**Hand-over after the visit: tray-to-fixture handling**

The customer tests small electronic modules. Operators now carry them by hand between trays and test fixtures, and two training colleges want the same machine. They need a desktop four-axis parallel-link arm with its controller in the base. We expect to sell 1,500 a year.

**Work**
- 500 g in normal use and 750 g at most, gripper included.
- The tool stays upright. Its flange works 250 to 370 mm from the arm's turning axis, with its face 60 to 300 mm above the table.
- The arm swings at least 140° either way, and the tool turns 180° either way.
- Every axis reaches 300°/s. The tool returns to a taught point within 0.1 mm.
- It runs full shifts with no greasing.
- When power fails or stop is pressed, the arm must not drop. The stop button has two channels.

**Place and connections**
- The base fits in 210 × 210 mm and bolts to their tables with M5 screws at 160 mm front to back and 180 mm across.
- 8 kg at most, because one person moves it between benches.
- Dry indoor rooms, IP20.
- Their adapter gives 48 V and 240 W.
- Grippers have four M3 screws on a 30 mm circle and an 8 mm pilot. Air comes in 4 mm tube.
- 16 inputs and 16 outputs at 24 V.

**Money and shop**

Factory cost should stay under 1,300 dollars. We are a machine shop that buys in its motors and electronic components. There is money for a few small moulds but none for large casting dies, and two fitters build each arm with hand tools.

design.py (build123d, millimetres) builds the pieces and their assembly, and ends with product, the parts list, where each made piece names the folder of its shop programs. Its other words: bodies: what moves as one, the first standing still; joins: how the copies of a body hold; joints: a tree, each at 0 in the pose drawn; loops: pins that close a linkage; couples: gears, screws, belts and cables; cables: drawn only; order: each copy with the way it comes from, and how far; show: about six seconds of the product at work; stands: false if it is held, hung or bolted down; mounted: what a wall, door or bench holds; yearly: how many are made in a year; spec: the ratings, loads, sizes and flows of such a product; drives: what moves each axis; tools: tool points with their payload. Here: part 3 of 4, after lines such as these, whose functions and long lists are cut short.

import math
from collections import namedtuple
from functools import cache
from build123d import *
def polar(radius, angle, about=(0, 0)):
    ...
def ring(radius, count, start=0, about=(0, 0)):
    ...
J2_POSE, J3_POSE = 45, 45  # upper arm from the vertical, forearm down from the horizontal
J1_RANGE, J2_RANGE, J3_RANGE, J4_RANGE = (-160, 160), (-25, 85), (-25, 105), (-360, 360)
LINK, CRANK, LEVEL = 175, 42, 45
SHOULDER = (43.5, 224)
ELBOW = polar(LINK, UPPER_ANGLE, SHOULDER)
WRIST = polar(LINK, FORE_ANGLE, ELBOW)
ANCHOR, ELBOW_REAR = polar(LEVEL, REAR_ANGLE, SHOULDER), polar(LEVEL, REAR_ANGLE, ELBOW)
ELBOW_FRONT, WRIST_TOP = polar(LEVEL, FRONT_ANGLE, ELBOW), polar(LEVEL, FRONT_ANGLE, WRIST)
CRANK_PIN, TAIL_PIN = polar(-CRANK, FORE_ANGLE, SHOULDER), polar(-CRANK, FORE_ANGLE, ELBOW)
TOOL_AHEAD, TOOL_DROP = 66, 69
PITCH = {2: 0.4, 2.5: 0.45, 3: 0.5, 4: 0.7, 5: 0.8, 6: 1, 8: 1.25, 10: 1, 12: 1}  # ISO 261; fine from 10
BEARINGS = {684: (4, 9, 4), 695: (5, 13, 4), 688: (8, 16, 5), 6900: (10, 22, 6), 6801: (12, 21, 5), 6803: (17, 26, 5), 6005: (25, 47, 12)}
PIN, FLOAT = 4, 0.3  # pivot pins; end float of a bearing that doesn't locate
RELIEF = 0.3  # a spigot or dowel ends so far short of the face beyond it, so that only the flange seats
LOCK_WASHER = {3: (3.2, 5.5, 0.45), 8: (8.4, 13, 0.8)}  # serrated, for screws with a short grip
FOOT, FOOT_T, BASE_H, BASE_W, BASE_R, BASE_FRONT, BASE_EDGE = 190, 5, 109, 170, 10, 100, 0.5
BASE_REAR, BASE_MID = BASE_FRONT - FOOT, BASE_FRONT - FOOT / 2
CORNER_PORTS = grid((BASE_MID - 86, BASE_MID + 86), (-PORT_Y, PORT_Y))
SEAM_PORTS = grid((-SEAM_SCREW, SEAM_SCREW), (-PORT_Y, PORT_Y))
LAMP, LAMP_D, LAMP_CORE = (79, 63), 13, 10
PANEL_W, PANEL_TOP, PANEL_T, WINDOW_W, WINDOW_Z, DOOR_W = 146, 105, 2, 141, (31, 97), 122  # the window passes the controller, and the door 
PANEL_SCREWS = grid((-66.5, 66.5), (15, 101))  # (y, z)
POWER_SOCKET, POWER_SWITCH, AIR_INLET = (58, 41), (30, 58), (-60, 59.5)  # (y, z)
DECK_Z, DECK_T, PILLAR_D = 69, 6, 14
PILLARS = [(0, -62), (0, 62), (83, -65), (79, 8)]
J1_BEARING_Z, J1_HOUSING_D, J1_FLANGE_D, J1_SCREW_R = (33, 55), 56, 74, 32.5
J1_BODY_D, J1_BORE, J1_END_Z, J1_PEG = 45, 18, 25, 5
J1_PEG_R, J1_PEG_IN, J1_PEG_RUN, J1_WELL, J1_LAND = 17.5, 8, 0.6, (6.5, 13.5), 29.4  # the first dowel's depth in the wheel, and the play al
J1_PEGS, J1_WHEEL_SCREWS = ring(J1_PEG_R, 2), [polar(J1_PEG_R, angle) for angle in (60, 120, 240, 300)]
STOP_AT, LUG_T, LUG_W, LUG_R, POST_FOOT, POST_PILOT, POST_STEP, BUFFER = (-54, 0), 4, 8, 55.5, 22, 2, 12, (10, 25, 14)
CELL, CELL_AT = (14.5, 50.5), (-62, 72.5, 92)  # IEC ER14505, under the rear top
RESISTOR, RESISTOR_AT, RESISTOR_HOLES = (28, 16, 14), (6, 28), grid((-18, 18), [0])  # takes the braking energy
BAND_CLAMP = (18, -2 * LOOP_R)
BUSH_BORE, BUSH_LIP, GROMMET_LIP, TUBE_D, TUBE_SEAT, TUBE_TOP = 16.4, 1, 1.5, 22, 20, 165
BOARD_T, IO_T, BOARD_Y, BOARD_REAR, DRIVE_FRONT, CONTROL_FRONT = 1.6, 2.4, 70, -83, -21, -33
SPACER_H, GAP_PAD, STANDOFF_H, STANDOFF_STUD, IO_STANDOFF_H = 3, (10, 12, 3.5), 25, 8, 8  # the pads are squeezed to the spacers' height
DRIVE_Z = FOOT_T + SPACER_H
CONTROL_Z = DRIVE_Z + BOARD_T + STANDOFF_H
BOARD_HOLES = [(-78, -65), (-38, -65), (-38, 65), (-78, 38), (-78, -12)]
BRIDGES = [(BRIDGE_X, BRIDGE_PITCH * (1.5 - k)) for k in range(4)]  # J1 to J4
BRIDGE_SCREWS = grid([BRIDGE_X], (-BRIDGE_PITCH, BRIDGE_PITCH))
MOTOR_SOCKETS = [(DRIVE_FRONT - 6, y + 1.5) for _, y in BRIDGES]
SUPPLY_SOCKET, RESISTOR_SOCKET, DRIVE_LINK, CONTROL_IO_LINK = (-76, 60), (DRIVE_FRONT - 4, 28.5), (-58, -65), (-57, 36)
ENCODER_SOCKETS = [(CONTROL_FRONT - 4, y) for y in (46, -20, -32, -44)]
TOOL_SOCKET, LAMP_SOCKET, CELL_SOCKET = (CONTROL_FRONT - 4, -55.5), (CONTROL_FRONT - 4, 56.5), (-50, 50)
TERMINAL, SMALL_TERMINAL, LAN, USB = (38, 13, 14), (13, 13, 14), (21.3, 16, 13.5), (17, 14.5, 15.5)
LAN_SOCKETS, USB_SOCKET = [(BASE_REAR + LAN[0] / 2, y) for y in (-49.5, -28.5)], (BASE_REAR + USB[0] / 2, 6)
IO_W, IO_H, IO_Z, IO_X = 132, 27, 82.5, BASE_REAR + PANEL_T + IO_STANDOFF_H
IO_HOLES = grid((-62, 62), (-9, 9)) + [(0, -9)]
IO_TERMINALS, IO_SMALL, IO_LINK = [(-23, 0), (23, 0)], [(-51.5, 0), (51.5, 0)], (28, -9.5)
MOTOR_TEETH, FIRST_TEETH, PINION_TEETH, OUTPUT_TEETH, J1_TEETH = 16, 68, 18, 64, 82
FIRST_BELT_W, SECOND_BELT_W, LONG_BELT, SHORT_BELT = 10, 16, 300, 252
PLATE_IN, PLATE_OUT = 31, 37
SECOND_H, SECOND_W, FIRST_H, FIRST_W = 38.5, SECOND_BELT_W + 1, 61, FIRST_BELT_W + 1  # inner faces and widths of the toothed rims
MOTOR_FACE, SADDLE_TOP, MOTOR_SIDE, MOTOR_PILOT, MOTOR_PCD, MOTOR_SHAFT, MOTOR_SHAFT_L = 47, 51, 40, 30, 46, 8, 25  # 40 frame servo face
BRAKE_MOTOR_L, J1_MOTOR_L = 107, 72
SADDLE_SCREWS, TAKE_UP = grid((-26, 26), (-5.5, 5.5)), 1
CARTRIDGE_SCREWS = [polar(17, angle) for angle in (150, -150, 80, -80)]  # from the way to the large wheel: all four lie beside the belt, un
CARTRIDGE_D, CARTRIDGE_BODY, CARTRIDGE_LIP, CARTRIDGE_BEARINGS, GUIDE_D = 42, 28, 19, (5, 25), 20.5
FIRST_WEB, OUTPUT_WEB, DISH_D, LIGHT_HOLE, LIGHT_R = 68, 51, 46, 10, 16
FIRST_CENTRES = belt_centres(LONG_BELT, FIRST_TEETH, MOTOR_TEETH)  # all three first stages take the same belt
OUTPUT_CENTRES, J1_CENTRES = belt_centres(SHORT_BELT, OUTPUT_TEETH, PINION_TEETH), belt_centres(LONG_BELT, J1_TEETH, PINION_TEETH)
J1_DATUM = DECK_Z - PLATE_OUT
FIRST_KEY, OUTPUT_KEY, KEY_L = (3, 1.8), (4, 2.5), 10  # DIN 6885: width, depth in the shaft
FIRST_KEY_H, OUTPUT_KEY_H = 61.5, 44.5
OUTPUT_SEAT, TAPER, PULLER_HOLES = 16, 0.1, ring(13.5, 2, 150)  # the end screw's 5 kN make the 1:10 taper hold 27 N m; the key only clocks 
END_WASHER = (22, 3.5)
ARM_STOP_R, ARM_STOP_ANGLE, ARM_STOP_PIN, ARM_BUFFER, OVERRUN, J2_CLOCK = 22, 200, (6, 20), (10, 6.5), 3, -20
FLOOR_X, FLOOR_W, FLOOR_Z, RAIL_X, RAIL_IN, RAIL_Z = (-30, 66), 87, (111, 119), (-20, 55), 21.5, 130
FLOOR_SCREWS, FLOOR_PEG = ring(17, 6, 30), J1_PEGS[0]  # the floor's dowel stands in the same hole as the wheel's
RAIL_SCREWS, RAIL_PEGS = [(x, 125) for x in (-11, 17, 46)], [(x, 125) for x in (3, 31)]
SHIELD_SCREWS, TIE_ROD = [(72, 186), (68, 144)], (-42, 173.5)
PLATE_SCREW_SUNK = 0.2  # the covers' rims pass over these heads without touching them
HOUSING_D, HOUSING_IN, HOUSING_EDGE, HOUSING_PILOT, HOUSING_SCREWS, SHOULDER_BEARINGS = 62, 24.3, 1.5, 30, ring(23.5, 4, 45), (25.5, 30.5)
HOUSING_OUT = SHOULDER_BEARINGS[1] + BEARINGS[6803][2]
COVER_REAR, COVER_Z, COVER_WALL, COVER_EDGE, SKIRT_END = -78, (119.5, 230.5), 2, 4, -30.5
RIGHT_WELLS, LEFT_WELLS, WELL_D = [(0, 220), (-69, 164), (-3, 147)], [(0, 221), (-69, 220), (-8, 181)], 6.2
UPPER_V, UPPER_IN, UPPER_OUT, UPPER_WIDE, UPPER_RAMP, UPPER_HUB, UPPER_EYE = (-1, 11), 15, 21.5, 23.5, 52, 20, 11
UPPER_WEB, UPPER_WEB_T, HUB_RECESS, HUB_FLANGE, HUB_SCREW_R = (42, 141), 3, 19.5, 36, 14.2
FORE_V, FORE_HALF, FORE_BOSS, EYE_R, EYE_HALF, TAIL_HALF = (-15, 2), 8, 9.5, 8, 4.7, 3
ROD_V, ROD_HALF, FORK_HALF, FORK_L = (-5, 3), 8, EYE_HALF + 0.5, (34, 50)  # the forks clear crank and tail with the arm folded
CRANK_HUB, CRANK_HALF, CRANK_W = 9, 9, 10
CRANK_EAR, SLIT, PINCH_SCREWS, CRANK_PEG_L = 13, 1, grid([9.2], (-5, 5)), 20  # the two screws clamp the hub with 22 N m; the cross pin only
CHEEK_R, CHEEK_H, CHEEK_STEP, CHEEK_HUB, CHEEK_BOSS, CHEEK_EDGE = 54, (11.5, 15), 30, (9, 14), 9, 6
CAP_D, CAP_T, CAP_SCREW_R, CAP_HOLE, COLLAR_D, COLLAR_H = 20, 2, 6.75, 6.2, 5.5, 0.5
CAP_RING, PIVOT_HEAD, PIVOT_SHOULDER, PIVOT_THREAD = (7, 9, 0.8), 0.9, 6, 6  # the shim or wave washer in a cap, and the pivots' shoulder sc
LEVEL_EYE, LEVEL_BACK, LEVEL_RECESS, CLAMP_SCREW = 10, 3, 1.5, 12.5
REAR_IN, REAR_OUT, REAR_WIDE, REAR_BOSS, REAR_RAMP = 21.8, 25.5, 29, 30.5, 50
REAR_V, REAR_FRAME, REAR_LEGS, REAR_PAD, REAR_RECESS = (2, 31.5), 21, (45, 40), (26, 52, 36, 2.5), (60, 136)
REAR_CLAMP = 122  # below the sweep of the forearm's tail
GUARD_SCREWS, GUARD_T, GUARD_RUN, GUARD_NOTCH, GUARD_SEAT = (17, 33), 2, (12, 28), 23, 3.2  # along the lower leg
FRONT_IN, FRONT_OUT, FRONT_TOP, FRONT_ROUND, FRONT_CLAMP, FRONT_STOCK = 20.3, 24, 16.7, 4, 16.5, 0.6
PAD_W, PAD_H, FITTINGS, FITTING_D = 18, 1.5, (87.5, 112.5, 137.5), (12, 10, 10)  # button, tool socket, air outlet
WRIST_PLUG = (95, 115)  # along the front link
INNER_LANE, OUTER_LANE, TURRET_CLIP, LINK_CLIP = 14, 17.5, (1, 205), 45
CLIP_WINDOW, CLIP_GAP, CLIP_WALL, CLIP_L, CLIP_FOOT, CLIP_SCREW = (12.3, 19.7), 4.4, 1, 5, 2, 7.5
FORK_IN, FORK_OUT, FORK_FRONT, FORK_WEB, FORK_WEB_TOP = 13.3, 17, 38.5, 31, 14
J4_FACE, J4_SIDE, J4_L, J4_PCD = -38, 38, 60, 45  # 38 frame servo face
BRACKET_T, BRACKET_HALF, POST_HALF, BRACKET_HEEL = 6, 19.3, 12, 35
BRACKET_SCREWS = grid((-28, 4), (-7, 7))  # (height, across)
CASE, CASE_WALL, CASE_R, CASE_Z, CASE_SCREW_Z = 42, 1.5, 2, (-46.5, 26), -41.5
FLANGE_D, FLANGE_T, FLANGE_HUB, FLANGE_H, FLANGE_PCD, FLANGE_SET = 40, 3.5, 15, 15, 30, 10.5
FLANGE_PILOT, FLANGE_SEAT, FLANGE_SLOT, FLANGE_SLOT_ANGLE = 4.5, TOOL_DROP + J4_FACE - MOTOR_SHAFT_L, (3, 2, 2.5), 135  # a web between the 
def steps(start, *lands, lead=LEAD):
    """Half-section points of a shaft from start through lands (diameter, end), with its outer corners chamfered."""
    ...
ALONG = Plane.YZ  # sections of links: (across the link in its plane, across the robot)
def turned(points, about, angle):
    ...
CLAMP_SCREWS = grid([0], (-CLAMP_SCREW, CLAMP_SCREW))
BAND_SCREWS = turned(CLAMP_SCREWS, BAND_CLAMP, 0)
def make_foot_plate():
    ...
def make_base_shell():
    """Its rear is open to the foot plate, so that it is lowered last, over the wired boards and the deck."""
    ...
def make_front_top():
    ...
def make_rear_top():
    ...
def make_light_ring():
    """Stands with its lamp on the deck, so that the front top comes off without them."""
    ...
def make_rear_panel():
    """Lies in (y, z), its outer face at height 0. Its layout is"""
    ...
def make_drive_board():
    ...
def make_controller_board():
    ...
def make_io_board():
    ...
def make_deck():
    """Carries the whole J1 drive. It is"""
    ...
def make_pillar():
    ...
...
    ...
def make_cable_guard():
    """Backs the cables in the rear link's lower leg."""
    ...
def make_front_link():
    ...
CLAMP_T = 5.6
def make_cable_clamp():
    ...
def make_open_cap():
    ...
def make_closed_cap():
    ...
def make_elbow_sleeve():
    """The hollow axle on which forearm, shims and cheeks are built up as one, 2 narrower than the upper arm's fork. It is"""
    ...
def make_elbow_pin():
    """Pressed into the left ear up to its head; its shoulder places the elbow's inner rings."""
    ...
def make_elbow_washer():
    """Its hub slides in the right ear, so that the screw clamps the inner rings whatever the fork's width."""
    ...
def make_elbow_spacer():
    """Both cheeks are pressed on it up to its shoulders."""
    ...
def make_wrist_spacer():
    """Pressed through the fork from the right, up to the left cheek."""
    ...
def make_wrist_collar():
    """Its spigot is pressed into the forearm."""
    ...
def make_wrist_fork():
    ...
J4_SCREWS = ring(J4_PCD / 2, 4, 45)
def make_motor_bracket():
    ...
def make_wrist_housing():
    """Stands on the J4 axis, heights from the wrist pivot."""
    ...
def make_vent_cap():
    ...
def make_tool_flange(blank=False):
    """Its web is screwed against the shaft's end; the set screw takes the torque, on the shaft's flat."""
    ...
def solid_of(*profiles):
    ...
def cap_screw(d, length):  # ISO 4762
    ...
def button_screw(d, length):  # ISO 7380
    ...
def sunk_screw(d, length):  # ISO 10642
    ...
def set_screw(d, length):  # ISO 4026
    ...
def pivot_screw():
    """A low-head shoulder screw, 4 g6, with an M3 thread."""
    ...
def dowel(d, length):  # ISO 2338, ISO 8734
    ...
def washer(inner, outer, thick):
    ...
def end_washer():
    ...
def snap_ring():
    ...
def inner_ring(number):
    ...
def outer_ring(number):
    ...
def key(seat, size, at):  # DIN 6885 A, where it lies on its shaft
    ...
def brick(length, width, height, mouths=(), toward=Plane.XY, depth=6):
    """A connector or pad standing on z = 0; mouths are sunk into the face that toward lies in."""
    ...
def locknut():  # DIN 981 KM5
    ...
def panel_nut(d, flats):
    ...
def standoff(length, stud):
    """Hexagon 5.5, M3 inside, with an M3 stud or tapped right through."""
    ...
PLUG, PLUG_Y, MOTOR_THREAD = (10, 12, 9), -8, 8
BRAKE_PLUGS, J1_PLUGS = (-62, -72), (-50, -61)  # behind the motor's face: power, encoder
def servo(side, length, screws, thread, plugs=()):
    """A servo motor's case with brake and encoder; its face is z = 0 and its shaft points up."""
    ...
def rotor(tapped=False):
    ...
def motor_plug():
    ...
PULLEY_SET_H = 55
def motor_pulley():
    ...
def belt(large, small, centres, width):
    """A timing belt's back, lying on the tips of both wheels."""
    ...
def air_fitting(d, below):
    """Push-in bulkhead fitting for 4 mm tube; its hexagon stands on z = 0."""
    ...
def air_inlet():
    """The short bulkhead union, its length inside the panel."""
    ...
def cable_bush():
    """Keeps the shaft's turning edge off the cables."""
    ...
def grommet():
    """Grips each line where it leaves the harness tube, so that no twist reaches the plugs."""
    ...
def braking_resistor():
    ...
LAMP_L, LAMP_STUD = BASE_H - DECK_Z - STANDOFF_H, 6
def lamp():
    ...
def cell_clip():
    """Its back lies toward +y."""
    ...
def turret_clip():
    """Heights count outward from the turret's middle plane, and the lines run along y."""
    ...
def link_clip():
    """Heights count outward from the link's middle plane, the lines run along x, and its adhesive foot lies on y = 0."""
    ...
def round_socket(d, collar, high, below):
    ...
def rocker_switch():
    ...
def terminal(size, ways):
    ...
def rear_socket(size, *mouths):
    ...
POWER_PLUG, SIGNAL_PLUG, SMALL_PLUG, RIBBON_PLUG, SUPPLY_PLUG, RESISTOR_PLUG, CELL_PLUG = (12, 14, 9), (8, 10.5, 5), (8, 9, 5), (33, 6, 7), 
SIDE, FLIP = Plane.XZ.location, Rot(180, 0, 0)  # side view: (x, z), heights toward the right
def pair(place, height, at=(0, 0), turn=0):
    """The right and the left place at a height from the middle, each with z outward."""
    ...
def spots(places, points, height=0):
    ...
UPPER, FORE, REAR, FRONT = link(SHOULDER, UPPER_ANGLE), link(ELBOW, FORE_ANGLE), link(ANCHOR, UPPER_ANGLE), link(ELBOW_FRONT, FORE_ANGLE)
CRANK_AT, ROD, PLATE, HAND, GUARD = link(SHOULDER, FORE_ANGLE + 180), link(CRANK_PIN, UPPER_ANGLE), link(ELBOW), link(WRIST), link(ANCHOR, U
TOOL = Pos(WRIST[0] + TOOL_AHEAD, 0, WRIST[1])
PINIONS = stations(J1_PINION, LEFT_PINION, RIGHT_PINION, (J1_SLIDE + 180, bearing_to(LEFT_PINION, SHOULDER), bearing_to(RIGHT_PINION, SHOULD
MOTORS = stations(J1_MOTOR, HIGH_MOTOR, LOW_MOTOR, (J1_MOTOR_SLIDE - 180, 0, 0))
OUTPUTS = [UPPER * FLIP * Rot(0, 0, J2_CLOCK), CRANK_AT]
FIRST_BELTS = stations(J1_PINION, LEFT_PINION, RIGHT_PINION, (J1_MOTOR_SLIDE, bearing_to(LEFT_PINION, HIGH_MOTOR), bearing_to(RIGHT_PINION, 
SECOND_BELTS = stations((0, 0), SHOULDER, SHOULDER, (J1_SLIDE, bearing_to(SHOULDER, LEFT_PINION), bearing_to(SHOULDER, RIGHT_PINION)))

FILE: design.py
HOUSINGS, TURRET_CLIPS = pair(SIDE, 0, SHOULDER, ARM_STOP_ANGLE), pair(SIDE, 0, TURRET_CLIP)
PANEL = Plane.YZ.offset(BASE_REAR).location  # (y, z), heights inward
IO_BOARD = Plane.YZ.offset(IO_X).location * Pos(0, IO_Z)
ELBOW_CAPS = pair(REAR, REAR_OUT, (LINK, 0), REAR_CAP) + pair(FRONT, FRONT_OUT, (0, 0), FRONT_CAPS[0])
WRIST_CAPS = pair(FRONT, FRONT_OUT, (LINK, 0), FRONT_CAPS[1]) + pair(HAND, FORK_OUT, (0, 0), WRIST_CAP)
CAPS = ELBOW_CAPS + WRIST_CAPS
PIVOTS = CAPS + pair(REAR, REAR_BOSS)
EYES = [ROD, ROD * Pos(LINK, 0)]
CLAMPS = [REAR * Pos(REAR_CLAMP, REAR_V[1] - LEVEL_BACK) * Rot(90, 0, 0), FRONT * Pos(FRONT_CLAMP, FRONT_TOP - LEVEL_BACK) * Rot(90, 0, 0)]
FITTING_AT = [FRONT * Pos(x, FRONT_TOP + PAD_H) * Rot(-90, 0, 0) for x in FITTINGS]
ELBOW_BEARINGS = pair(PLATE, FORE_HALF - BEARINGS[688][2]) + pair(PLATE, CHEEK_HUB[0])
DRIVE_TOP, CONTROL_TOP = DRIVE_Z + BOARD_T, CONTROL_Z + BOARD_T
UP, DOWN, FORWARD, BACKWARD = Pos(), FLIP, Rot(0, 90, 0), Rot(0, -90, 0)  # the way a screw's head faces


def sides(height, points):
    return [place for k in (0, 1) for at in points for place in pair(SIDE, height, at)[k:k + 1]]


if __name__ == "__main__":
    assembly = Compound(children=[
        UP * make_foot_plate(),  # Foot plate-1
        UP * make_base_shell(),  # Base shell-1
        UP * make_front_top(),  # Front top-1
        UP * make_rear_top(),  # Rear top-1
        *[Pos(*at, 0) * DOWN * sunk_screw(4, 12) for at in CORNER_PORTS],  # Shell screw
        *[Pos(*at, BASE_H) * sunk_screw(2, 6) for at in CORNER_PORTS + SEAM_PORTS],  # Top screw
        Pos(*LAMP, BASE_H) * make_light_ring(),  # Light ring-1
        Pos(*LAMP, BASE_H) * lamp(),  # Lamp-1
        Pos(*LAMP, DECK_Z) * standoff(STANDOFF_H, STANDOFF_STUD),  # Lamp standoff-1
        PANEL * make_rear_panel(),  # Rear panel-1
        *[PANEL * Pos(*at) * FLIP * washer(*LOCK_WASHER[3]) for at in PANEL_SCREWS],  # Panel lock washer
        *[PANEL * Pos(*at, -LOCK_WASHER[3][2]) * FLIP * button_screw(3, 8) for at in PANEL_SCREWS],  # Panel screw
        PANEL * Pos(*POWER_SWITCH) * FLIP * rocker_switch(),  # Power switch-1
        PANEL * Pos(*POWER_SOCKET) * FLIP * round_socket(12, 16, 10, 14),  # Power socket-1
        PANEL * Pos(*POWER_SOCKET, PANEL_T) * panel_nut(12, 15),  # Power socket nut-1
        PANEL * Pos(*AIR_INLET) * FLIP * air_inlet(),  # Air inlet-1
        PANEL * Pos(*AIR_INLET, PANEL_T) * panel_nut(10, 13),  # Air inlet nut-1
        *[Pos(*at, FOOT_T) * brick(*GAP_PAD) for at in BRIDGES],  # Thermal pad
        *[Pos(*at, FOOT_T) * washer(3.2, 6, SPACER_H) for at in BOARD_HOLES + BRIDGE_SCREWS],  # Board spacer
        Pos(0, 0, DRIVE_Z) * make_drive_board(),  # Drive board-1
        *[Pos(*at, DRIVE_TOP) * cap_screw(3, 8) for at in BRIDGE_SCREWS],  # Bridge screw
        *[Pos(*at, DRIVE_TOP) * brick(*POWER_PLUG) for at in MOTOR_SOCKETS],  # Motor connector
        Pos(*SUPPLY_SOCKET, DRIVE_TOP) * brick(*SUPPLY_PLUG),  # Supply connector-1
        Pos(*RESISTOR_SOCKET, DRIVE_TOP) * brick(*RESISTOR_PLUG),  # Resistor connector-1
        Pos(*RESISTOR_AT, FOOT_T) * braking_resistor(),  # Braking resistor-1
        *[Pos(*at, FOOT_T + 2) * cap_screw(3, 6) for at in turned(RESISTOR_HOLES, RESISTOR_AT, 0)],  # Resistor screw
        *[place * brick(*RIBBON_PLUG) for place in (Pos(*DRIVE_LINK, DRIVE_TOP), Pos(*DRIVE_LINK, CONTROL_TOP), Pos(*CONTROL_IO_LINK, CONTROL_TOP), IO_BOARD * Pos(*IO_LINK, IO_T))],  # Ribbon connector
        *[Pos(*at, DRIVE_TOP) * standoff(STANDOFF_H, STANDOFF_STUD) for at in BOARD_HOLES],  # Board standoff
        Pos(0, 0, CONTROL_Z) * make_controller_board(),  # Controller board-1
        *[Pos(*at, CONTROL_TOP) * cap_screw(3, 6) for at in BOARD_HOLES],  # Board screw
        *[Pos(*at, CONTROL_TOP) * brick(*SIGNAL_PLUG) for at in ENCODER_SOCKETS],  # Encoder connector
        *[Pos(*at, CONTROL_TOP) * brick(*SMALL_PLUG) for at in (TOOL_SOCKET, LAMP_SOCKET)],  # Signal connector
        Pos(*CELL_SOCKET, CONTROL_TOP) * brick(*CELL_PLUG),  # Backup connector-1
        Pos(*CELL_AT) * FORWARD * solid_of([(0, 0), *steps(0, CELL), (0, CELL[1])]),  # Backup cell-1
        Pos(*CELL_AT) * FORWARD * Pos(0, 0, CELL[1] / 2 - 8) * cell_clip(),  # Cell clip-1
        Pos(*BAND_CLAMP, FOOT_T) * make_harness_clamp(),  # Harness clamp-1
        *[Pos(*at, 0) * DOWN * sunk_screw(3, 12) for at in BAND_SCREWS],  # Harness screw
        *[Pos(*at, CONTROL_TOP) * rear_socket(LAN, (-5.9, 5.9, 3.5, 11.5), (-3, 3, 1.5, 3.5)) for at in LAN_SOCKETS],  # Ethernet socket
        Pos(*USB_SOCKET, CONTROL_TOP) * rear_socket(USB, (-6.3, 6.3, 1.2, 6.3), (-6.3, 6.3, 9.4, 14.5)),  # USB socket-1
        IO_BOARD * make_io_board(),  # IO board-1
        *[IO_BOARD * Pos(*at) * FLIP * terminal(TERMINAL, 10) for at in IO_TERMINALS],  # IO terminal
        *[IO_BOARD * Pos(*at) * FLIP * terminal(SMALL_TERMINAL, 3) for at in IO_SMALL],  # Small terminal
        *[IO_BOARD * Pos(*at, -IO_STANDOFF_H) * standoff(IO_STANDOFF_H, 0) for at in IO_HOLES],  # IO standoff
        *[PANEL * Pos(y, IO_Z + z) * FLIP * button_screw(3, 6) for y, z in IO_HOLES],  # IO panel screw
        *[IO_BOARD * Pos(*at, IO_T) * button_screw(3, 6) for at in IO_HOLES],  # IO board screw
        *[Pos(*at, FOOT_T) * make_pillar() for at in PILLARS],  # Pillar
        *[Pos(*at, 0) * DOWN * sunk_screw(5, 16) for at in PILLARS],  # Pillar screw
        UP * make_deck(),  # Deck-1
        *[Pos(*at, DECK_Z) * sunk_screw(5, 16) for at in PILLARS],  # Deck screw
        UP * make_j1_housing(),  # J1 housing-1
        *[Pos(*at, DECK_Z) * sunk_screw(4, 12) for at in ring(J1_SCREW_R, 4, 20)],  # J1 housing screw
        *[Pos(0, 0, z) * outer_ring(6005) for z in J1_BEARING_Z],  # J1 outer ring
        *[Pos(0, 0, z) * inner_ring(6005) for z in J1_BEARING_Z],  # J1 inner ring
        Pos(0, 0, J1_BEARING_Z[0] + BEARINGS[6005][2]) * make_j1_spacer(),  # J1 spacer-1
        Pos(0, 0, J1_BEARING_Z[0] + BEARINGS[6005][2]) * make_j1_sleeve(),  # J1 sleeve-1
        UP * make_j1_shaft(),  # J1 shaft-1
        Pos(0, 0, J1_DATUM) * make_j1_wheel(),  # J1 wheel-1
        *[Pos(*at, J1_WHEEL_TOP - depth) * dowel(J1_PEG, 20) for at, depth in zip(J1_PEGS, (J1_PEG_IN, -RELIEF))],  # J1 wheel dowel
        Pos(0, 0, J1_BEARING_Z[0] - 7) * locknut(),  # Locknut-1
        *[Pos(*at, FLOOR_Z[0] - J1_WELL[1]) * cap_screw(3, 16) for at in J1_WHEEL_SCREWS],  # J1 wheel screw
        Pos(0, 0, J1_END_Z) * cable_bush(),  # Cable bush-1
        Pos(0, 0, J1_WHEEL_TOP) * make_stop_lug(),  # Stop lug-1
        Pos(*STOP_AT, DECK_Z) * make_stop_post(),  # Stop post-1
        Pos(*STOP_AT, DECK_Z + POST_STEP) * washer(BUFFER[0] - 0.4, *BUFFER[1:]),  # Stop buffer-1
        Pos(*STOP_AT, DECK_Z - DECK_T) * DOWN * washer(*LOCK_WASHER[8]),  # Stop lock washer-1
        Pos(*STOP_AT, DECK_Z - DECK_T - LOCK_WASHER[8][2]) * DOWN * cap_screw(8, 12),  # Stop screw-1
        *[place * make_cartridge() for place in PINIONS],  # Cartridge
        *[place * button_screw(3, 12) for place in spots(PINIONS, CARTRIDGE_SCREWS, PLATE_OUT + 0.5)],  # Cartridge screw
        *[place * washer(3.2, 7, 0.5) for place in spots(PINIONS, CARTRIDGE_SCREWS, PLATE_OUT)],  # Cartridge washer
        *[place * Pos(0, 0, h) * outer_ring(6900) for place in PINIONS for h in CARTRIDGE_BEARINGS],  # Pinion outer ring
        *[place * Pos(0, 0, h) * inner_ring(6900) for place in PINIONS for h in CARTRIDGE_BEARINGS],  # Pinion inner ring
        *[place * Pos(0, 0, CARTRIDGE_BEARINGS[0] + BEARINGS[6900][2]) * make_cartridge_spacer() for place in PINIONS],  # Cartridge spacer
        *[place * Pos(0, 0, CARTRIDGE_BEARINGS[0] + BEARINGS[6900][2]) * make_pinion_sleeve() for place in PINIONS],  # Pinion sleeve
        *[place * make_pinion_shaft() for place in PINIONS],  # Pinion shaft
        *[place * make_belt_flange() for place in PINIONS],  # Belt flange
        *[place * key(BEARINGS[6900][0], FIRST_KEY, FIRST_KEY_H) for place in PINIONS],  # First key
        *[place * make_first_wheel() for place in PINIONS],  # First wheel
        *[place * end * washer(4.3, 12, 1) for place in PINIONS for end in (Pos(0, 0, CARTRIDGE_BEARINGS[0]) * FLIP, Pos(0, 0, FIRST_WEB))],  # Pinion washer
        *[place * end * button_screw(4, 8) for place in PINIONS for end in (Pos(0, 0, CARTRIDGE_BEARINGS[0] - 1) * FLIP, Pos(0, 0, FIRST_WEB + 1))],  # Pinion screw
        *[place * make_motor_saddle() for place in MOTORS],  # Motor saddle
        *[place * cap_screw(3, 16) for place in spots(MOTORS, SADDLE_SCREWS, SADDLE_TOP - 3.2)],  # Saddle screw
        MOTORS[0] * Pos(0, 0, MOTOR_FACE) * servo(MOTOR_SIDE, J1_MOTOR_L, tuple(ring(MOTOR_PCD / 2, 2, 45)), 4, J1_PLUGS),  # J1 motor-1
        MOTORS[0] * Pos(0, 0, MOTOR_FACE) * rotor(),  # J1 rotor-1
        *[place * Pos(0, 0, MOTOR_FACE) * servo(MOTOR_SIDE, BRAKE_MOTOR_L, tuple(ring(MOTOR_PCD / 2, 2, 45)), 4, BRAKE_PLUGS) for place in MOTORS[1:]],  # Arm motor
        *[place * Pos(0, 0, MOTOR_FACE) * rotor() for place in MOTORS[1:]],  # Arm rotor
        *[place * sunk_screw(4, 10) for place in spots(MOTORS, ring(MOTOR_PCD / 2, 2, 45), SADDLE_TOP)],  # Motor screw
        *[place * Pos(MOTOR_SIDE / 2, PLUG_Y, MOTOR_FACE + z) * motor_plug() for place, plugs in zip(MOTORS, (J1_PLUGS, BRAKE_PLUGS, BRAKE_PLUGS)) for z in plugs],  # Motor plug
        *[place * motor_pulley() for place in MOTORS],  # Motor pulley
        *[place * Pos(MOTOR_SHAFT / 2 + 4.5, 0, PULLEY_SET_H) * FORWARD * set_screw(3, 5) for place in MOTORS],  # Pulley set screw
        *[place * Pos(0, 0, FIRST_H) * belt(FIRST_TEETH, MOTOR_TEETH, FIRST_CENTRES, FIRST_BELT_W) for place in FIRST_BELTS],  # First belt
        SECOND_BELTS[0] * Pos(0, 0, SECOND_H) * belt(J1_TEETH, PINION_TEETH, J1_CENTRES, SECOND_BELT_W),  # J1 belt-1
        SECOND_BELTS[1] * Pos(0, 0, SECOND_H) * belt(OUTPUT_TEETH, PINION_TEETH, OUTPUT_CENTRES, SECOND_BELT_W),  # J2 belt-1
        SECOND_BELTS[2] * Pos(0, 0, SECOND_H) * belt(OUTPUT_TEETH, PINION_TEETH, OUTPUT_CENTRES, SECOND_BELT_W),  # J3 belt-1
        UP * make_turret_floor(),  # Turret floor-1
        *[Pos(*at, FLOOR_Z[1]) * cap_screw(4, 16) for at in FLOOR_SCREWS],  # Floor screw
        Pos(*FLOOR_PEG, FLOOR_Z[0] - 6) * dowel(J1_PEG, 12),  # Floor dowel-1
        UP * make_harness_tube(),  # Harness tube-1
        Pos(0, 0, TUBE_TOP) * grommet(),  # Grommet-1
        SIDE * make_right_plate(),  # Right plate-1
        SIDE * make_left_plate(),  # Left plate-1
        *[place * dowel(3, 12) for place in sides(PLATE_OUT - 12.5, RAIL_PEGS)],  # Plate dowel
        *[place * sunk_screw(4, 12) for place in sides(PLATE_OUT - PLATE_SCREW_SUNK, [*RAIL_SCREWS, *SHIELD_SCREWS, TIE_ROD])],  # Plate screw
        *[place * turret_clip() for place in TURRET_CLIPS],  # Turret clip
        *[place * FLIP * cap_screw(3, 6) for place in spots(TURRET_CLIPS, [(CLIP_SCREW, 0)], PLATE_IN - CLIP_FOOT)],  # Clip screw
        SIDE * make_front_shield(),  # Front shield-1
        SIDE * Pos(*TIE_ROD, -PLATE_IN) * make_tie_rod(),  # Tie rod-1
        *[place * make_shoulder_housing() for place in HOUSINGS],  # Shoulder housing
        *[place * sunk_screw(3, 12) for place in spots(HOUSINGS, HOUSING_SCREWS, PLATE_OUT)],  # Housing screw
        *[place * Pos(ARM_STOP_R, 0, HOUSING_IN) * dowel(*ARM_STOP_PIN) for place in HOUSINGS],  # Arm stop
        *[place * Pos(ARM_STOP_R, 0, PLATE_OUT + 0.5) * washer(ARM_STOP_PIN[0] - 0.4, *ARM_BUFFER) for place in HOUSINGS],  # Arm buffer
        *[place * Pos(0, 0, h) * outer_ring(6803) for place in HOUSINGS for h in SHOULDER_BEARINGS],  # Shoulder outer ring
        *[place * Pos(0, 0, h) * inner_ring(6803) for place in HOUSINGS for h in SHOULDER_BEARINGS],  # Shoulder inner ring
        OUTPUTS[0] * make_j2_shaft(),  # J2 shaft-1
        *[place * sunk_screw(3, 8) for place in spots(OUTPUTS[:1], ring(HUB_SCREW_R, 4, 45), UPPER_WIDE)],  # Hub screw
        OUTPUTS[1] * make_j3_shaft(),  # J3 shaft-1
        OUTPUTS[0] * Pos(0, 0, TIP_BEARING) * outer_ring(688),  # Tip outer ring-1
        OUTPUTS[0] * Pos(0, 0, TIP_BEARING) * inner_ring(688),  # Tip inner ring-1
        OUTPUTS[1] * Pos(0, 0, EAR_BEARING) * outer_ring(6801),  # Ear outer ring-1
        OUTPUTS[1] * Pos(0, 0, EAR_BEARING) * inner_ring(6801),  # Ear inner ring-1
        *[place * Pos(0, 0, HOUSING_OUT) * snap_ring() for place in OUTPUTS],  # Snap ring
        *[place * key(OUTPUT_SEAT, OUTPUT_KEY, OUTPUT_KEY_H) for place in OUTPUTS],  # Output key
        *[place * make_output_wheel() for place in OUTPUTS],  # Output wheel
        *[place * Pos(0, 0, OUTPUT_WEB) * end_washer() for place in OUTPUTS],  # Output washer
        *[place * Pos(0, 0, OUTPUT_WEB + END_WASHER[1]) * sunk_screw(5, 12) for place in OUTPUTS],  # Output screw
        SIDE * make_right_cover(),  # Right cover-1
        SIDE * make_left_cover(),  # Left cover-1
        *[place * cap_screw(3, 6) for place in sides(PLATE_OUT + COVER_WALL, RIGHT_WELLS)[:3] + sides(PLATE_OUT + COVER_WALL, LEFT_WELLS)[3:]],  # Cover screw
        UPPER * make_upper_arm(),  # Upper arm-1
        CRANK_AT * make_crank(),  # Crank-1
        CRANK_AT * Pos(-CRANK_HUB, 0) * FORWARD * dowel(PIN, CRANK_PEG_L),  # Crank pin-1
        *[CRANK_AT * Pos(-CRANK_HUB, *at) * BACKWARD * cap_screw(3, 16) for at in PINCH_SCREWS],  # Pinch screw
        ROD * make_drive_rod(),  # Drive rod-1
        *[place * make_rod_pin() for place in EYES],  # Rod pin
        *[place * make_eye_bush() for place in EYES],  # Eye bush
        *[place * Pos(0, 0, -ROD_HALF) * FLIP * button_screw(3, 16) for place in EYES],  # Eye screw
        *[place * Pos(0, 0, h) * outer_ring(695) for place in EYES for h in (-BEARINGS[695][2], 0)],  # Eye outer ring
        *[place * Pos(0, 0, h) * inner_ring(695) for place in EYES for h in (-BEARINGS[695][2], 0)],  # Eye inner ring
        FORE * make_forearm(),  # Forearm-1
        PLATE * make_right_cheek(),  # Right cheek-1
        PLATE * make_left_cheek(),  # Left cheek-1
        *[place * outer_ring(688) for place in ELBOW_BEARINGS],  # Elbow outer ring
        *[place * inner_ring(688) for place in ELBOW_BEARINGS],  # Elbow inner ring
        *[place * washer(8.1, 10.5, CHEEK_HUB[0] - FORE_HALF) for place in pair(PLATE, FORE_HALF)],  # Elbow shim
        PLATE * make_elbow_sleeve(),  # Elbow sleeve-1
        PLATE * make_elbow_pin(),  # Elbow pin-1
        PLATE * make_elbow_washer(),  # Elbow washer-1
        PLATE * Pos(0, 0, UPPER_OUT - 0.5) * button_screw(3, 10),  # Elbow screw-1
        FRONT * make_elbow_spacer(),  # Elbow spacer-1
        REAR * make_rear_link(),  # Rear link-1
        GUARD * make_cable_guard(),  # Cable guard-1
        *[place * cap_screw(2, 6) for run in GUARD_SCREWS for place in pair(GUARD, REAR_WIDE - GUARD_SEAT, (run, 0))],  # Guard screw
        *[REAR * Pos(LINK_CLIP, REAR_V[1] - LEVEL_BACK) * Rot(0, turn, 0) * link_clip() for turn in (0, 180)],  # Link clip
        *[place * make_anchor_pin() for place in pair(SIDE, 0, ANCHOR)],  # Anchor pin
        FRONT * make_front_link(),  # Front link-1
        *[place * pivot_screw() for place in CAPS],  # Pivot screw
        *[place * washer(*CAP_RING) for place in CAPS[::2]],  # Wave washer
        *[place * washer(*CAP_RING) for place in CAPS[1::2]],  # Cap shim
        *[place * Pos(0, 0, -4) * outer_ring(684) for place in PIVOTS],  # Pivot outer ring
        *[place * Pos(0, 0, -4) * inner_ring(684) for place in PIVOTS],  # Pivot inner ring
        *[place * make_open_cap() for place in ELBOW_CAPS],  # Open cap
        *[place * make_closed_cap() for place in WRIST_CAPS],  # Closed cap
        *[place * sunk_screw(2, 5) for place in spots(CAPS, ring(CAP_SCREW_R, 3), CAP_T)],  # Cap screw
        *[place * make_cable_clamp() for place in CLAMPS],  # Cable clamp
        *[place * cap_screw(2.5, 8) for place in spots(CLAMPS, CLAMP_SCREWS, CLAMP_T)],  # Clamp screw

        FITTING_AT[0] * solid_of([(0, -16), (12, -16), (12, 0), (14.5, 0), (14.5, 1), (12, 3.2), (10.5, 3.2), (10.5, 4), (0, 4)]),  # Guide button-1
        FITTING_AT[1] * round_socket(10, 12, 7.5, 12),  # Tool socket-1
        FITTING_AT[2] * air_fitting(10, 12),  # Air outlet-1
        FRONT * Pos(sum(WRIST_PLUG) / 2, 3, FRONT_IN - 10.5) * brick(WRIST_PLUG[1] - WRIST_PLUG[0], 8, 10.5),  # Wrist connector-1
        HAND * make_wrist_fork(),  # Wrist fork-1
        *[place * make_wrist_collar() for place in pair(HAND, 0)],  # Wrist collar
        FRONT * Pos(LINK, 0) * make_wrist_spacer(),  # Wrist spacer-1
        HAND * make_motor_bracket(),  # Motor bracket-1
        *[HAND * ALONG.location * Pos(*at, FORK_FRONT + BRACKET_T) * sunk_screw(3, 12) for at in BRACKET_SCREWS],  # Bracket screw
        TOOL * Pos(0, 0, J4_FACE) * DOWN * servo(J4_SIDE, J4_L, tuple(J4_SCREWS), 3),  # J4 motor-1
        TOOL * Pos(0, 0, J4_FACE) * DOWN * Rot(0, 0, 180) * rotor(tapped=True),  # J4 rotor-1
        *[TOOL * Pos(*at, J4_FACE - BRACKET_T) * DOWN * button_screw(3, 12) for at in J4_SCREWS],  # J4 screw
        TOOL * make_wrist_housing(),  # Wrist housing-1
        TOOL * Pos(0, 0, CASE_Z[1]) * make_vent_cap(),  # Vent cap-1
        *[place * sunk_screw(2, 5) for place in pair(HAND, CASE / 2, (TOOL_AHEAD, CASE_SCREW_Z))],  # Wrist screw
        TOOL * Pos(0, 0, -TOOL_DROP) * make_tool_flange(),  # Tool flange-1
        TOOL * Pos(-MOTOR_SHAFT / 2 - 3.5, 0, FLANGE_SET - TOOL_DROP) * BACKWARD * set_screw(3, 4),  # Flange set screw-1
        TOOL * Pos(0, 0, FLANGE_PILOT - TOOL_DROP) * DOWN * button_screw(3, 8),  # Flange screw-1
    ])


# ================================================================ product
def n(name, *numbers):
    """Copies by their numbers: n("Pin", 3) is Pin-3, and n("Pin", 1, 4) Pin-1 to Pin-4."""
    first, last = (numbers or (1,))[0], (numbers or (1,))[-1]
    return [f"{name}-{k}" for k in range(first, last + 1)]


def one(*names):
    return [f"{name}-1" for name in names]


def made(name, material, finish):
    return {name: {"folder": name.lower().replace(" ", "_"), "material": material, "finish": finish}}


def thread(male, d, start, end, pitch=None):
    return {"male": male, "d": d, "pitch": pitch or PITCH[d], "from": list(start), "to": list(end)}


def axial(male, d, start, end, pitch=None):
    return {"threads": [thread(male, d, (0, 0, start), (0, 0, end), pitch)]}


def bought(name, finish, material, grams, **more):
    return {"bought": name, "finish": finish, "material": material, "grams": grams, **more}


def motor_threads(screws, d):
    return [thread(False, d, (*at, 0), (*at, -MOTOR_THREAD)) for at in screws]


BAR, PROFILE, SHEET, STEEL, STAINLESS = "aluminium 6061-T6", "aluminium 6063-T6", "aluminium 5052-H32", "steel C45", "stainless steel 303"
SILVER, BLACK, SMOKED = "aluminium", "#303032 anodised aluminium", "#505154 smoked translucent plastic"
J1_SERVO = "servo motor 48 V 100 W, 40 frame, 0.32 N m at 3 A, absolute encoder"
ARM_SERVO = "servo motor 48 V 100 W, 40 frame, 0.32 N m at 3 A, 24 V power-off brake, absolute encoder"
J4_SERVO = "servo motor 48 V 50 W, 38 frame, 0.16 N m at 1.5 A, absolute encoder"
MADE = [
    (BAR, SILVER, "Pillar, Deck, J1 housing, J1 spacer, J1 sleeve, J1 wheel, Cartridge, Cartridge spacer, Pinion sleeve, Belt flange, First wheel, Output wheel, Motor saddle, Turret floor, Right plate, Left plate, Tie rod, "
                  "Shoulder housing, Cable clamp, Harness clamp, Harness tube, Wrist fork, Motor bracket"),
    (BAR, BLACK, "Upper arm, Crank, Drive rod, Forearm, Right cheek, Left cheek, Elbow washer, Wrist collar"),
    (PROFILE, SILVER, "Base shell, Front shield, Rear link, Front link, Wrist housing"),
    (SHEET, SILVER, "Foot plate, Rear panel"), (SHEET, BLACK, "Front top, Rear top"),
    (STEEL, "blackened steel", "J1 shaft, Pinion shaft, J2 shaft, J3 shaft, Stop post, Rod pin, Eye bush"), ("wear steel 450 HB", "blackened steel", "Stop lug"),
    (STAINLESS, "stainless steel", "Anchor pin, Elbow pin, Elbow sleeve, Elbow spacer, Wrist spacer, Open cap, Closed cap, Tool flange"),
    ("stainless steel 304", "stainless steel", "Cable guard"), ("ABS", SMOKED, "Right cover, Left cover"), ("ABS", "#c4c6c8 plastic", "Vent cap"), ("acrylic", "#8fe0d8 plastic", "Light ring"),
    ("FR4", "green", "Drive board, Controller board, IO board")]
STANDARD = {
    "ISO10642 M3x8": "Hub screw", "ISO4762 M8x12": "Stop screw", "ISO7089 M3": "Cartridge washer", "ISO10642 M4x10": "Motor screw",
    "ISO10642 M4x12": "Shell screw, J1 housing screw, Plate screw", "ISO10642 M5x16": "Pillar screw, Deck screw",
    "ISO7380 M3x6": "IO board screw", "ISO7380 M3x8": "Flange screw", "ISO7380 M3x12": "Cartridge screw", "ISO7380 M4x8": "Pinion screw", "ISO10642 M5x12": "Output screw",
    "ISO4762 M2.5x8": "Clamp screw", "ISO4762 M3x6": "Board screw, Cover screw, Resistor screw, Clip screw", "ISO4762 M3x8": "Bridge screw", "ISO10642 M3x12": "Bracket screw, Harness screw, Housing screw",
    "ISO4762 M3x16": "Saddle screw, Pinch screw, J1 wheel screw", "ISO4762 M4x16": "Floor screw", "ISO4026 M3x4": "Flange set screw", "ISO4026 M3x5": "Pulley set screw",
    "ISO2338 3x12": "Plate dowel", "ISO2338 5x12": "Floor dowel", "ISO2338 4x20": "Crank pin", "SWITCH rocker": "Power switch",
    **{f"BEARING {number}": f"{name} outer ring, {name} inner ring" for name, number in (("J1", 6005), ("Pinion", 6900), ("Shoulder", 6803), ("Ear", 6801), ("Eye", 695), ("Pivot", 684))},
    "BEARING 688": "Tip outer ring, Tip inner ring, Elbow outer ring, Elbow inner ring"}
BRIGHT = {"Cap screw": "ISO10642 M2x5", "Wrist screw": "ISO10642 M2x5", "Elbow screw": "ISO7380 M3x10", "Eye screw": "ISO7380 M3x16", "Guard screw": "ISO4762 M2x6", "J4 screw": "ISO7380 M3x12",
          "Panel screw": "ISO7380 M3x8", "IO panel screw": "ISO7380 M3x6"}
BELTS = {"First belt": (FIRST_BELT_W, LONG_BELT), "J1 belt": (SECOND_BELT_W, LONG_BELT), "J2 belt": (SECOND_BELT_W, SHORT_BELT), "J3 belt": (SECOND_BELT_W, SHORT_BELT)}
STANDOFF = bought("hexagon standoff M3 x 25, male-female", "brass", "brass", 5, threads=[thread(True, 3, (0, 0, 0), (0, 0, -STANDOFF_STUD)), thread(False, 3, (0, 0, STANDOFF_H), (0, 0, STANDOFF_H - 8))])
pieces = {
    **{k: v for material, finish, names in MADE for name in names.split(", ") for k, v in made(name, material, finish).items()},
    **{name: {"bought": standard} for standard, names in STANDARD.items() for name in names.split(", ")},
    "Top screw": {"bought": "ISO10642 M2x6", "finish": "blackened steel"},
    **{name: {"bought": standard, "finish": "stainless steel"} for name, standard in BRIGHT.items()},
    "J1 motor": bought(J1_SERVO, "black paint", "steel", 400, threads=motor_threads(ring(MOTOR_PCD / 2, 2, 45), 4)), "J1 rotor": bought(J1_SERVO, "steel", "steel", 62),
    "Arm motor": bought(ARM_SERVO, "black paint", "steel", 600, threads=motor_threads(ring(MOTOR_PCD / 2, 2, 45), 4)), "Arm rotor": bought(ARM_SERVO, "steel", "steel", 62),
    "J4 motor": bought(J4_SERVO, "black paint", "steel", 250, threads=motor_threads(J4_SCREWS, 3)),
    "J4 rotor": bought(J4_SERVO, "steel", "steel", 62, **axial(False, 3, MOTOR_SHAFT_L, MOTOR_SHAFT_L - MOTOR_THREAD)),
    "Motor plug": bought("keyed angled motor plug, 6 poles, 10 A", "black plastic", "PA6", 3),
    "Motor pulley": bought("timing pulley AT3, 16 teeth, 10 wide, flanged, bore 8", SILVER, "aluminium", 7, threads=[thread(False, 3, (9, 0, PULLEY_SET_H), (4, 0, PULLEY_SET_H))]),
    **{name: bought(f"timing belt {width} AT3/{length}, polyurethane with steel cord", "black rubber", "TPU", round(0.0023 * width * length)) for name, (width, length) in BELTS.items()},
    "First key": bought("parallel key DIN 6885 A 3x3x10", "steel", "steel", 0.7), "Output key": bought("parallel key DIN 6885 A 4x4x10", "steel", "steel", 1.1),
    "Pinion washer": bought("large washer ISO 7093 4", "zinc steel", "steel", 0.8), "Output washer": bought("countersunk shaft end washer 22 x 3.5 for M5", "blackened steel", "steel", 9),
    "Panel lock washer": bought("serrated locking washer for M3, 3.2 x 5.5 x 0.45", "stainless steel", "stainless steel", 0.05),
    "Stop lock washer": bought("serrated locking washer for M8, 8.4 x 13 x 0.8", "blackened steel", "spring steel", 0.5),
    "Elbow shim": bought("shim ring 8 x 10.5 x 1", "steel", "steel", 0.3), "Cap shim": bought("shim ring 7 x 9 x 0.8", "steel", "steel", 0.15),
    "Wave washer": bought("bearing preload wave washer 7 x 9, free height 1.5, 15 N at 0.8", "steel", "spring steel", 0.05),
    "Pivot screw": bought("low-head shoulder screw 4 g6 x 6, M3 x 6", "stainless steel", "stainless steel", 1.1, **axial(True, 3, -PIVOT_SHOULDER, -PIVOT_SHOULDER - PIVOT_THREAD)),
    "Snap ring": bought("snap ring SW 17 for a 17 shaft", "blackened steel", "spring steel", 0.6, flexible=True),
    "Locknut": bought("shaft locknut KM5, M25 x 1.5, self-locking", "blackened steel", "steel", 28, **axial(False, 25, 0, 7, 1.5)),
    "J1 wheel dowel": bought("hardened dowel pin ISO 8734 5x20", "steel", "steel", 3), "Arm stop": bought("hardened dowel pin ISO 8734 6x20", "steel", "steel", 4.4),
    "Stop buffer": bought("polyurethane buffer bush 10 x 25 x 14, 95 Shore A, in a steel sleeve", "black rubber", "TPU", 12),
    "Arm buffer": bought("polyurethane sleeve 5.6 x 10 x 6.5, 90 Shore A", "black rubber", "TPU", 0.4),
    "Braking resistor": bought("wirewound resistor 22 ohm 25 W in an aluminium case", "#c9a23a anodised aluminium", "aluminium", 13),
    "Cable bush": bought("tube end bush 18 x 16.4, nylon", "black plastic", "PA6", 0.5), "Grommet": bought("slit rubber multi-cable grommet for an 18 bore", "black rubber", "rubber EPDM", 1.5),
    "Cell clip": bought("self-adhesive clip for 14.5 mm", "black plastic", "PA6", 1),
    "Turret clip": bought("locking wire saddle, nylon, 20 high, with a foot for M3", "black plastic", "PA6", 0.7),
    "Link clip": bought("self-adhesive locking cable clip, nylon, 20 x 9.4", "black plastic", "PA6", 0.3),
    "Backup cell": bought("lithium primary cell ER14505 3.6 V 2.4 Ah, with PTC protection, leads and plug", "#6a3fa0 plastic", "steel", 19),
    "Backup connector": bought("keyed board socket with plug, 2.5 mm pitch, 2 poles", "white plastic", "PA6", 0.4),
    "Wrist connector": bought("keyed in-line connector pair, 10 poles, 3 A, in a self-adhesive holder", "black plastic", "PA6", 2.5),
    "Lamp": bought("LED lamp 24 V 0.3 W, side-emitting, 10 mm, black cap, M3 stud", "#303032 plastic", "PC", 2, **axial(True, 3, -LAMP_L, -LAMP_L - LAMP_STUD)),
    "Power socket": bought("panel power socket 48 V 8 A, 4 poles, keyed, M12", "black plastic", "brass", 12, **axial(True, 12, 0, -10)),
    "Power socket nut": bought("panel nut M12 x 1", "nickel", "brass", 2, **axial(False, 12, 0, 2.5)), "Air inlet nut": bought("panel nut M10 x 1", "nickel", "brass", 1.5, **axial(False, 10, 0, 2.5)),
    **{name: bought(f"push-in bulkhead union for 4 mm tube, M10 x 1, {kind}", "nickel", "brass", 14, **axial(True, 10, 0, -10)) for name, kind in (("Air inlet", "low head"), ("Air outlet", "high head"))},
    "Guide button": bought("push button 12 mm, momentary, 24 V 1 A", "stainless steel", "stainless steel", 8, **axial(True, 12, 0, -10)),
    "Tool socket": bought("round signal socket, 6 poles, 24 V 2 A, M10 x 1", "blackened steel", "brass", 7, **axial(True, 10, 0, -10)),
    "Thermal pad": bought("thermal gap pad 10 x 12 x 3.5, 6 W/m K, self-adhesive", "grey rubber", "silicone", 1), "Board spacer": bought("spacer 3.2 x 6 x 3", "nickel", "brass", 0.5),
    "Board standoff": STANDOFF, "Lamp standoff": STANDOFF,
    "IO standoff": bought("hexagon standoff M3 x 8, female", "brass", "brass", 1.3, **axial(False, 3, 0, IO_STANDOFF_H)),
    "Motor connector": bought("keyed board socket with plug, 3 mm pitch, 8 poles, 10 A", "black plastic", "PA6", 3), "Supply connector": bought("keyed board socket with plug, 2 poles, 15 A", "black plastic", "PA6", 3),
    "Resistor connector": bought("keyed board socket with plug, 3 mm pitch, 2 poles, 10 A", "black plastic", "PA6", 1),
    "Ribbon connector": bought("keyed ribbon cable header with plug, 1.27 mm pitch, 50 poles", "black plastic", "PA6", 2),
    "Encoder connector": bought("keyed board socket with plug, 1.25 mm pitch, 6 poles", "white plastic", "PA6", 0.6), "Signal connector": bought("keyed board socket with plug, 2 mm pitch, 2 x 4 poles", "white plastic", "PA6", 0.5),
    "Ethernet socket": bought("RJ45 socket with magnetics", "nickel", "PA6", 5), "USB socket": bought("double USB 2.0 A socket", "nickel", "PA6", 4),
    "IO terminal": bought("pluggable terminal block 3.5 mm, 2 x 10 poles, 24 V 8 A", "#2f8f4a plastic", "PA6", 10), "Small terminal": bought("pluggable terminal block 3.5 mm, 2 x 3 poles, 24 V 8 A", "#2f8f4a plastic", "PA6", 3)}

# The three belt trains: 1 is J1, 2 is J2 (left) and 3 is J3 (right).
STATORS, ROTORS = ["J1 motor-1", *n("Arm motor", 1, 2)], ["J1 rotor-1", *n("Arm rotor", 1, 2)]
FIRST_BELT, SECOND_BELT = n("First belt", 1, 3), one("J1 belt", "J2 belt", "J3 belt")
LAST_WHEEL, CARRIER, OUTWARD = ["J1 wheel-1", *n("Output wheel", 1, 2)], ["base", "turret", "turret"], [(0, 0, 1), (0, 1, 0), (0, -1, 0)]
TRAINS = (1, 2, 3)


def of(name, train, count=1):
    return n(name, count * (train - 1) + 1, count * train)


def train_frame(k):
    return [*of("Cartridge", k), *of("Cartridge screw", k, 4), *of("Cartridge washer", k, 4), *of("Pinion outer ring", k, 2), *of("Cartridge spacer", k), *of("Motor saddle", k), *of("Saddle screw", k, 4), STATORS[k - 1],
            *of("Motor screw", k, 2), *of("Motor plug", k, 2), FIRST_BELT[k - 1], SECOND_BELT[k - 1]]


def output_end(k):
    """What turns with the left (1) or right (2) output shaft."""
    return [*of("Snap ring", k), *of("Output key", k), *of("Output wheel", k), *of("Output washer", k), *of("Output screw", k), *of("Shoulder inner ring", 3 - k, 2)]


def caps_of(k):
    """The right and left cap of levelling pivot k: rear elbow, front elbow, upper wrist, lower wrist."""
    return of("Open cap", k, 2) if k < 3 else of("Closed cap", k - 2, 2)


def cap_set(k):
    return [*of("Pivot outer ring", k, 2), *caps_of(k), *of("Wave washer", k), *of("Cap shim", k), *of("Cap screw", k, 6)]


def pivot_set(k):
    return [*of("Pivot inner ring", k, 2), *of("Pivot screw", k, 2)]


bodies = {
    "base": one("Foot plate"),
    "turret": [*one("J1 shaft", "J1 sleeve", "J1 wheel", "Locknut", "Stop lug", "Cable bush", "Turret floor", "Floor dowel", "Harness tube", "Grommet", "Right plate", "Left plate", "Front shield", "Tie rod", "Right cover", "Left cover"),
               *n("J1 inner ring", 1, 2), *n("J1 wheel dowel", 1, 2), *n("J1 wheel screw", 1, 4), *n("Floor screw", 1, 6), *n("Plate dowel", 1, 4), *n("Plate screw", 1, 12), *n("Shoulder housing", 1, 2), *n("Housing screw", 1, 8),
               *n("Shoulder outer ring", 1, 4), *n("Arm stop", 1, 2), *n("Arm buffer", 1, 2), *n("Cover screw", 1, 6), *n("Anchor pin", 1, 2), *n("Pivot inner ring", 9, 10), *train_frame(2), *train_frame(3),
               *n("Turret clip", 1, 2), *n("Clip screw", 1, 2)],
    **{f"J{k} pinion": [*of("Pinion shaft", k), *of("Pinion inner ring", k, 2), *of("Pinion sleeve", k), *of("Belt flange", k), *of("First key", k), *of("First wheel", k), *of("Pinion washer", k, 2), *of("Pinion screw", k, 2)] for k in TRAINS},
    **{f"J{k} rotor": [ROTORS[k - 1], *of("Motor pulley", k), *of("Pulley set screw", k)] for k in TRAINS},
    "upper arm": [*one("Upper arm", "J2 shaft", "Tip outer ring", "Ear outer ring", "Elbow pin", "Elbow sleeve", "Elbow washer", "Elbow screw"), *n("Hub screw", 1, 4), *n("Elbow inner ring", 1, 4), *n("Elbow shim", 1, 2), *output_end(1)],
    "crank": [*one("Crank", "Crank pin", "J3 shaft", "Tip inner ring", "Ear inner ring"), *n("Pinch screw", 1, 2), *n("Eye outer ring", 1, 2), *output_end(2)],
    "rod": ["Drive rod-1", *n("Rod pin", 1, 2), *n("Eye bush", 1, 2), *n("Eye screw", 1, 2), *n("Eye inner ring", 1, 4)],
    "forearm": ["Forearm-1", *n("Eye outer ring", 3, 4), *n("Elbow outer ring", 1, 2), *n("Wrist collar", 1, 2), *pivot_set(4)],
    "elbow plate": [*one("Right cheek", "Left cheek", "Elbow spacer"), *n("Elbow outer ring", 3, 4), *pivot_set(1), *pivot_set(2)],
    "rear link": [*one("Rear link", "Cable guard", "Cable clamp"), *n("Guard screw", 1, 4), *n("Clamp screw", 1, 2), *n("Link clip", 1, 2), *n("Pivot outer ring", 9, 10), *cap_set(1)],
    "front link": [*one("Front link", "Guide button", "Tool socket", "Air outlet", "Wrist connector"), "Cable clamp-2", *n("Clamp screw", 3, 4), *cap_set(2), *cap_set(3)],
    "wrist": [*one("Wrist fork", "Wrist spacer", "Motor bracket", "J4 motor", "Wrist housing", "Vent cap"), *n("Bracket screw", 1, 4), *n("J4 screw", 1, 4), *n("Wrist screw", 1, 2), *pivot_set(3), *cap_set(4)],
    "flange": one("J4 rotor", "Tool flange", "Flange set screw", "Flange screw")}


def joined(how, copies, *hosts):
    """Joins each copy to its host; the hosts take equal shares of the copies, in order."""
    return [[copy, hosts[k * len(hosts) // len(copies)], how] for k, copy in enumerate(copies)]


CHEEKS, PLATES = one("Right cheek", "Left cheek"), one("Right plate", "Left plate")
BOARD_PARTS = {"Drive board-1": [*n("Motor connector", 1, 4), "Supply connector-1", "Resistor connector-1", "Ribbon connector-1"],
               "Controller board-1": [*n("Encoder connector", 1, 4), *n("Signal connector", 1, 2), *n("Ethernet socket", 1, 2), "USB socket-1", "Backup connector-1", *n("Ribbon connector", 2, 3)],
               "IO board-1": [*n("IO terminal", 1, 2), *n("Small terminal", 1, 2), "Ribbon connector-4"]}
# The inner rings of J1, the elbow, the rod's eyes and the capped pivots slide on and are clamped by their nut or screws; the J3 shaft slides in those of the ear and the tip.
# The glue on screws and on the lamp's stud is medium thread lock; every other screw in the turret and the arm gets it too
joins = [
    *joined("glue", n("Pinion screw", 1, 6), *n("Pinion shaft", 1, 3)), *joined("glue", n("Output screw", 1, 2), "J2 shaft-1", "J3 shaft-1"), ["Elbow screw-1", "Elbow pin-1", "glue"],
    *joined("glue", n("Pulley set screw", 1, 3), *n("Motor pulley", 1, 3)), ["Flange set screw-1", "Tool flange-1", "glue"], ["Flange screw-1", "J4 rotor-1", "glue"], ["Lamp-1", "Lamp standoff-1", "glue"],
    ["Cell clip-1", "Base shell-1", "glue"], ["Backup cell-1", "Cell clip-1", "clamp"], ["Wrist connector-1", "Front link-1", "glue"], *joined("glue", n("Link clip", 1, 2), "Rear link-1"),
    ["Cable bush-1", "J1 shaft-1", "glue"], ["Harness tube-1", "Turret floor-1", "press"], ["Grommet-1", "Harness tube-1", "press"], ["Stop buffer-1", "Stop post-1", "press"],
    *[j for board, parts in BOARD_PARTS.items() for j in joined("solder", parts, board)], *joined("glue", n("Thermal pad", 1, 4), "Foot plate-1"),
    ["Light ring-1", "Lamp-1", "glue"], ["Power switch-1", "Rear panel-1", "snap"], ["Vent cap-1", "Wrist housing-1", "glue"],
    *joined("press", n("J1 outer ring", 1, 2), "J1 housing-1"), *joined("press", [*n("J1 wheel dowel", 1, 2), "Floor dowel-1"], "J1 shaft-1"),
    *joined("press", n("Pinion outer ring", 1, 6), *n("Cartridge", 1, 3)), *joined("press", n("Pinion inner ring", 1, 6), *n("Pinion shaft", 1, 3)),
    *joined("press", n("First key", 1, 3), *n("Pinion shaft", 1, 3)), *joined("press", n("Output key", 1, 2), "J2 shaft-1", "J3 shaft-1"), *joined("press", n("Motor plug", 1, 6), *STATORS),
    *joined("press", n("Plate dowel", 1, 4), "Turret floor-1"), *joined("press", n("Anchor pin", 1, 2), *PLATES), *joined("press", n("Arm stop", 1, 2), *PLATES), *joined("press", n("Arm buffer", 1, 2), *n("Arm stop", 1, 2)),
    *joined("press", n("Shoulder outer ring", 1, 4), *n("Shoulder housing", 1, 2)), *joined("press", n("Shoulder inner ring", 1, 4), "J3 shaft-1", "J2 shaft-1"), *joined("snap", n("Snap ring", 1, 2), "J2 shaft-1", "J3 shaft-1"),
    ["Tip outer ring-1", "J2 shaft-1", "press"], ["Ear outer ring-1", "Upper arm-1", "press"], ["Crank pin-1", "J3 shaft-1", "press"], ["Crank-1", "J3 shaft-1", "clamp"],
    *joined("press", n("Rod pin", 1, 2), "Drive rod-1"), *joined("press", n("Eye outer ring", 1, 4), "Crank-1", "Forearm-1"),
    *joined("press", n("Elbow outer ring", 1, 4), "Forearm-1", "Forearm-1", *CHEEKS), ["Elbow pin-1", "Upper arm-1", "press"],
    *joined("press", CHEEKS, "Elbow spacer-1"), ["Wrist spacer-1", "Wrist fork-1", "press"], *joined("press", n("Wrist collar", 1, 2), "Forearm-1"),
    *joined("press", n("Pivot outer ring", 9, 10), "Rear link-1"), *joined("press", n("Pivot inner ring", 9, 10), *n("Anchor pin", 1, 2))]


def in_space(at):
    return [at[0], 0, at[1]]


def hinge(name, on, moves, at, axis=(0, 1, 0), span=None, pose=0):
    return {"name": name, "type": "hinge", "on": on, "moves": moves, "at": list(at), "axis": list(axis), **({"range": [end - pose for end in span]} if span else {})}


TOOL_POINT = (WRIST[0] + TOOL_AHEAD, 0, WRIST[1] - TOOL_DROP)
# J2 and J3 each have their whole range, but not both at once: the controller holds J3 between 52 under and 60 over J2, which gives the 440 reach,
joints = [
    hinge("J1", "base", "turret", (0, 0, J1_BEARING_Z[1]), (0, 0, 1), J1_RANGE), hinge("J2", "turret", "upper arm", in_space(SHOULDER), span=J2_RANGE, pose=J2_POSE),
    hinge("J3", "turret", "crank", in_space(SHOULDER), span=J3_RANGE, pose=J3_POSE), hinge("elbow", "upper arm", "forearm", in_space(ELBOW)), hinge("crank pin", "crank", "rod", in_space(CRANK_PIN)),
    hinge("anchor", "turret", "rear link", in_space(ANCHOR)), hinge("elbow level", "upper arm", "elbow plate", in_space(ELBOW)), hinge("front pivot", "elbow plate", "front link", in_space(ELBOW_FRONT)),
    hinge("wrist pivot", "forearm", "wrist", in_space(WRIST)), hinge("J4", "wrist", "flange", TOOL_POINT, (0, 0, 1), J4_RANGE),
    *[hinge(f"J{k} {part}", CARRIER[k - 1], f"J{k} {part}", (places[k - 1] * Pos(0, 0, PLATE_IN)).position, (0, 0, 1) if k == 1 else (0, 1, 0)) for k in TRAINS for part, places in (("pinion", PINIONS), ("rotor", MOTORS))]]
loops = [{"between": between, "at": in_space(at), "axis": [0, 1, 0]} for between, at in ((["rod", "forearm"], TAIL_PIN), (["rear link", "elbow plate"], ELBOW_REAR), (["front link", "wrist"], WRIST_TOP))]
couples = [couple for k in TRAINS for couple in (
    {"follows": f"J{k} pinion", "drive": f"J{k}", "between": [*of("Pinion shaft", k), LAST_WHEEL[k - 1]], "belt": SECOND_BELT[k - 1]},
    {"follows": f"J{k} rotor", "drive": f"J{k} pinion", "between": [*of("Motor pulley", k), *of("First wheel", k)], "belt": FIRST_BELT[k - 1]})]
MOTOR_RATED, MOTOR_PEAK, BELT_YIELD, JOINT_SPEED = 0.32, 0.64, 0.9, 300  # the peak is what the bridges' 6 A give
# Within that envelope weight and 750 g ask 3.3 N m of J2 and 2.5 of J3; reaching full speed in 0.15 s adds about 2 N m. J1 takes 6.3 N m to reach it in 0.25 s.
# The second belts then pull 160 to 175 N, and 285 at the peak; 16 mm of AT3 with six teeth in mesh bears 360.
RATIOS = [FIRST_TEETH / MOTOR_TEETH * teeth / PINION_TEETH for teeth in (J1_TEETH, OUTPUT_TEETH, OUTPUT_TEETH)]
drives = [*[{"joint": f"J{k}", "by": [STATORS[k - 1], ROTORS[k - 1]], "rated": round(MOTOR_RATED * ratio * BELT_YIELD, 1), "peak": round(MOTOR_PEAK * ratio * BELT_YIELD, 1), "speed": JOINT_SPEED, "brake": k > 1}
            for k, ratio in zip(TRAINS, RATIOS)], {"joint": "J4", "by": one("J4 motor", "J4 rotor"), "rated": MOTOR_RATED / 2, "peak": MOTOR_PEAK / 2, "speed": JOINT_SPEED, "brake": False}]

# ---------------------------------------------------------------- order of assembly
ABOVE, BELOW, AHEAD, BEHIND, RIGHT, LEFT = (0, 0, 1), (0, 0, -1), (1, 0, 0), (-1, 0, 0), (0, -1, 0), (0, 1, 0)


def toward(angle):
    return in_space(polar(1, angle))


def put(copies, way=None, travel=30):
    return {"put": [copies] if isinstance(copies, str) else copies, **({"from": list(way), "travel": travel} if way else {})}


def each_side(copies, travel=30):
    """The first half of the copies from the right, the rest from the left."""
    return [put(copies[:len(copies) // 2], RIGHT, travel), put(copies[len(copies) // 2:], LEFT, travel)]
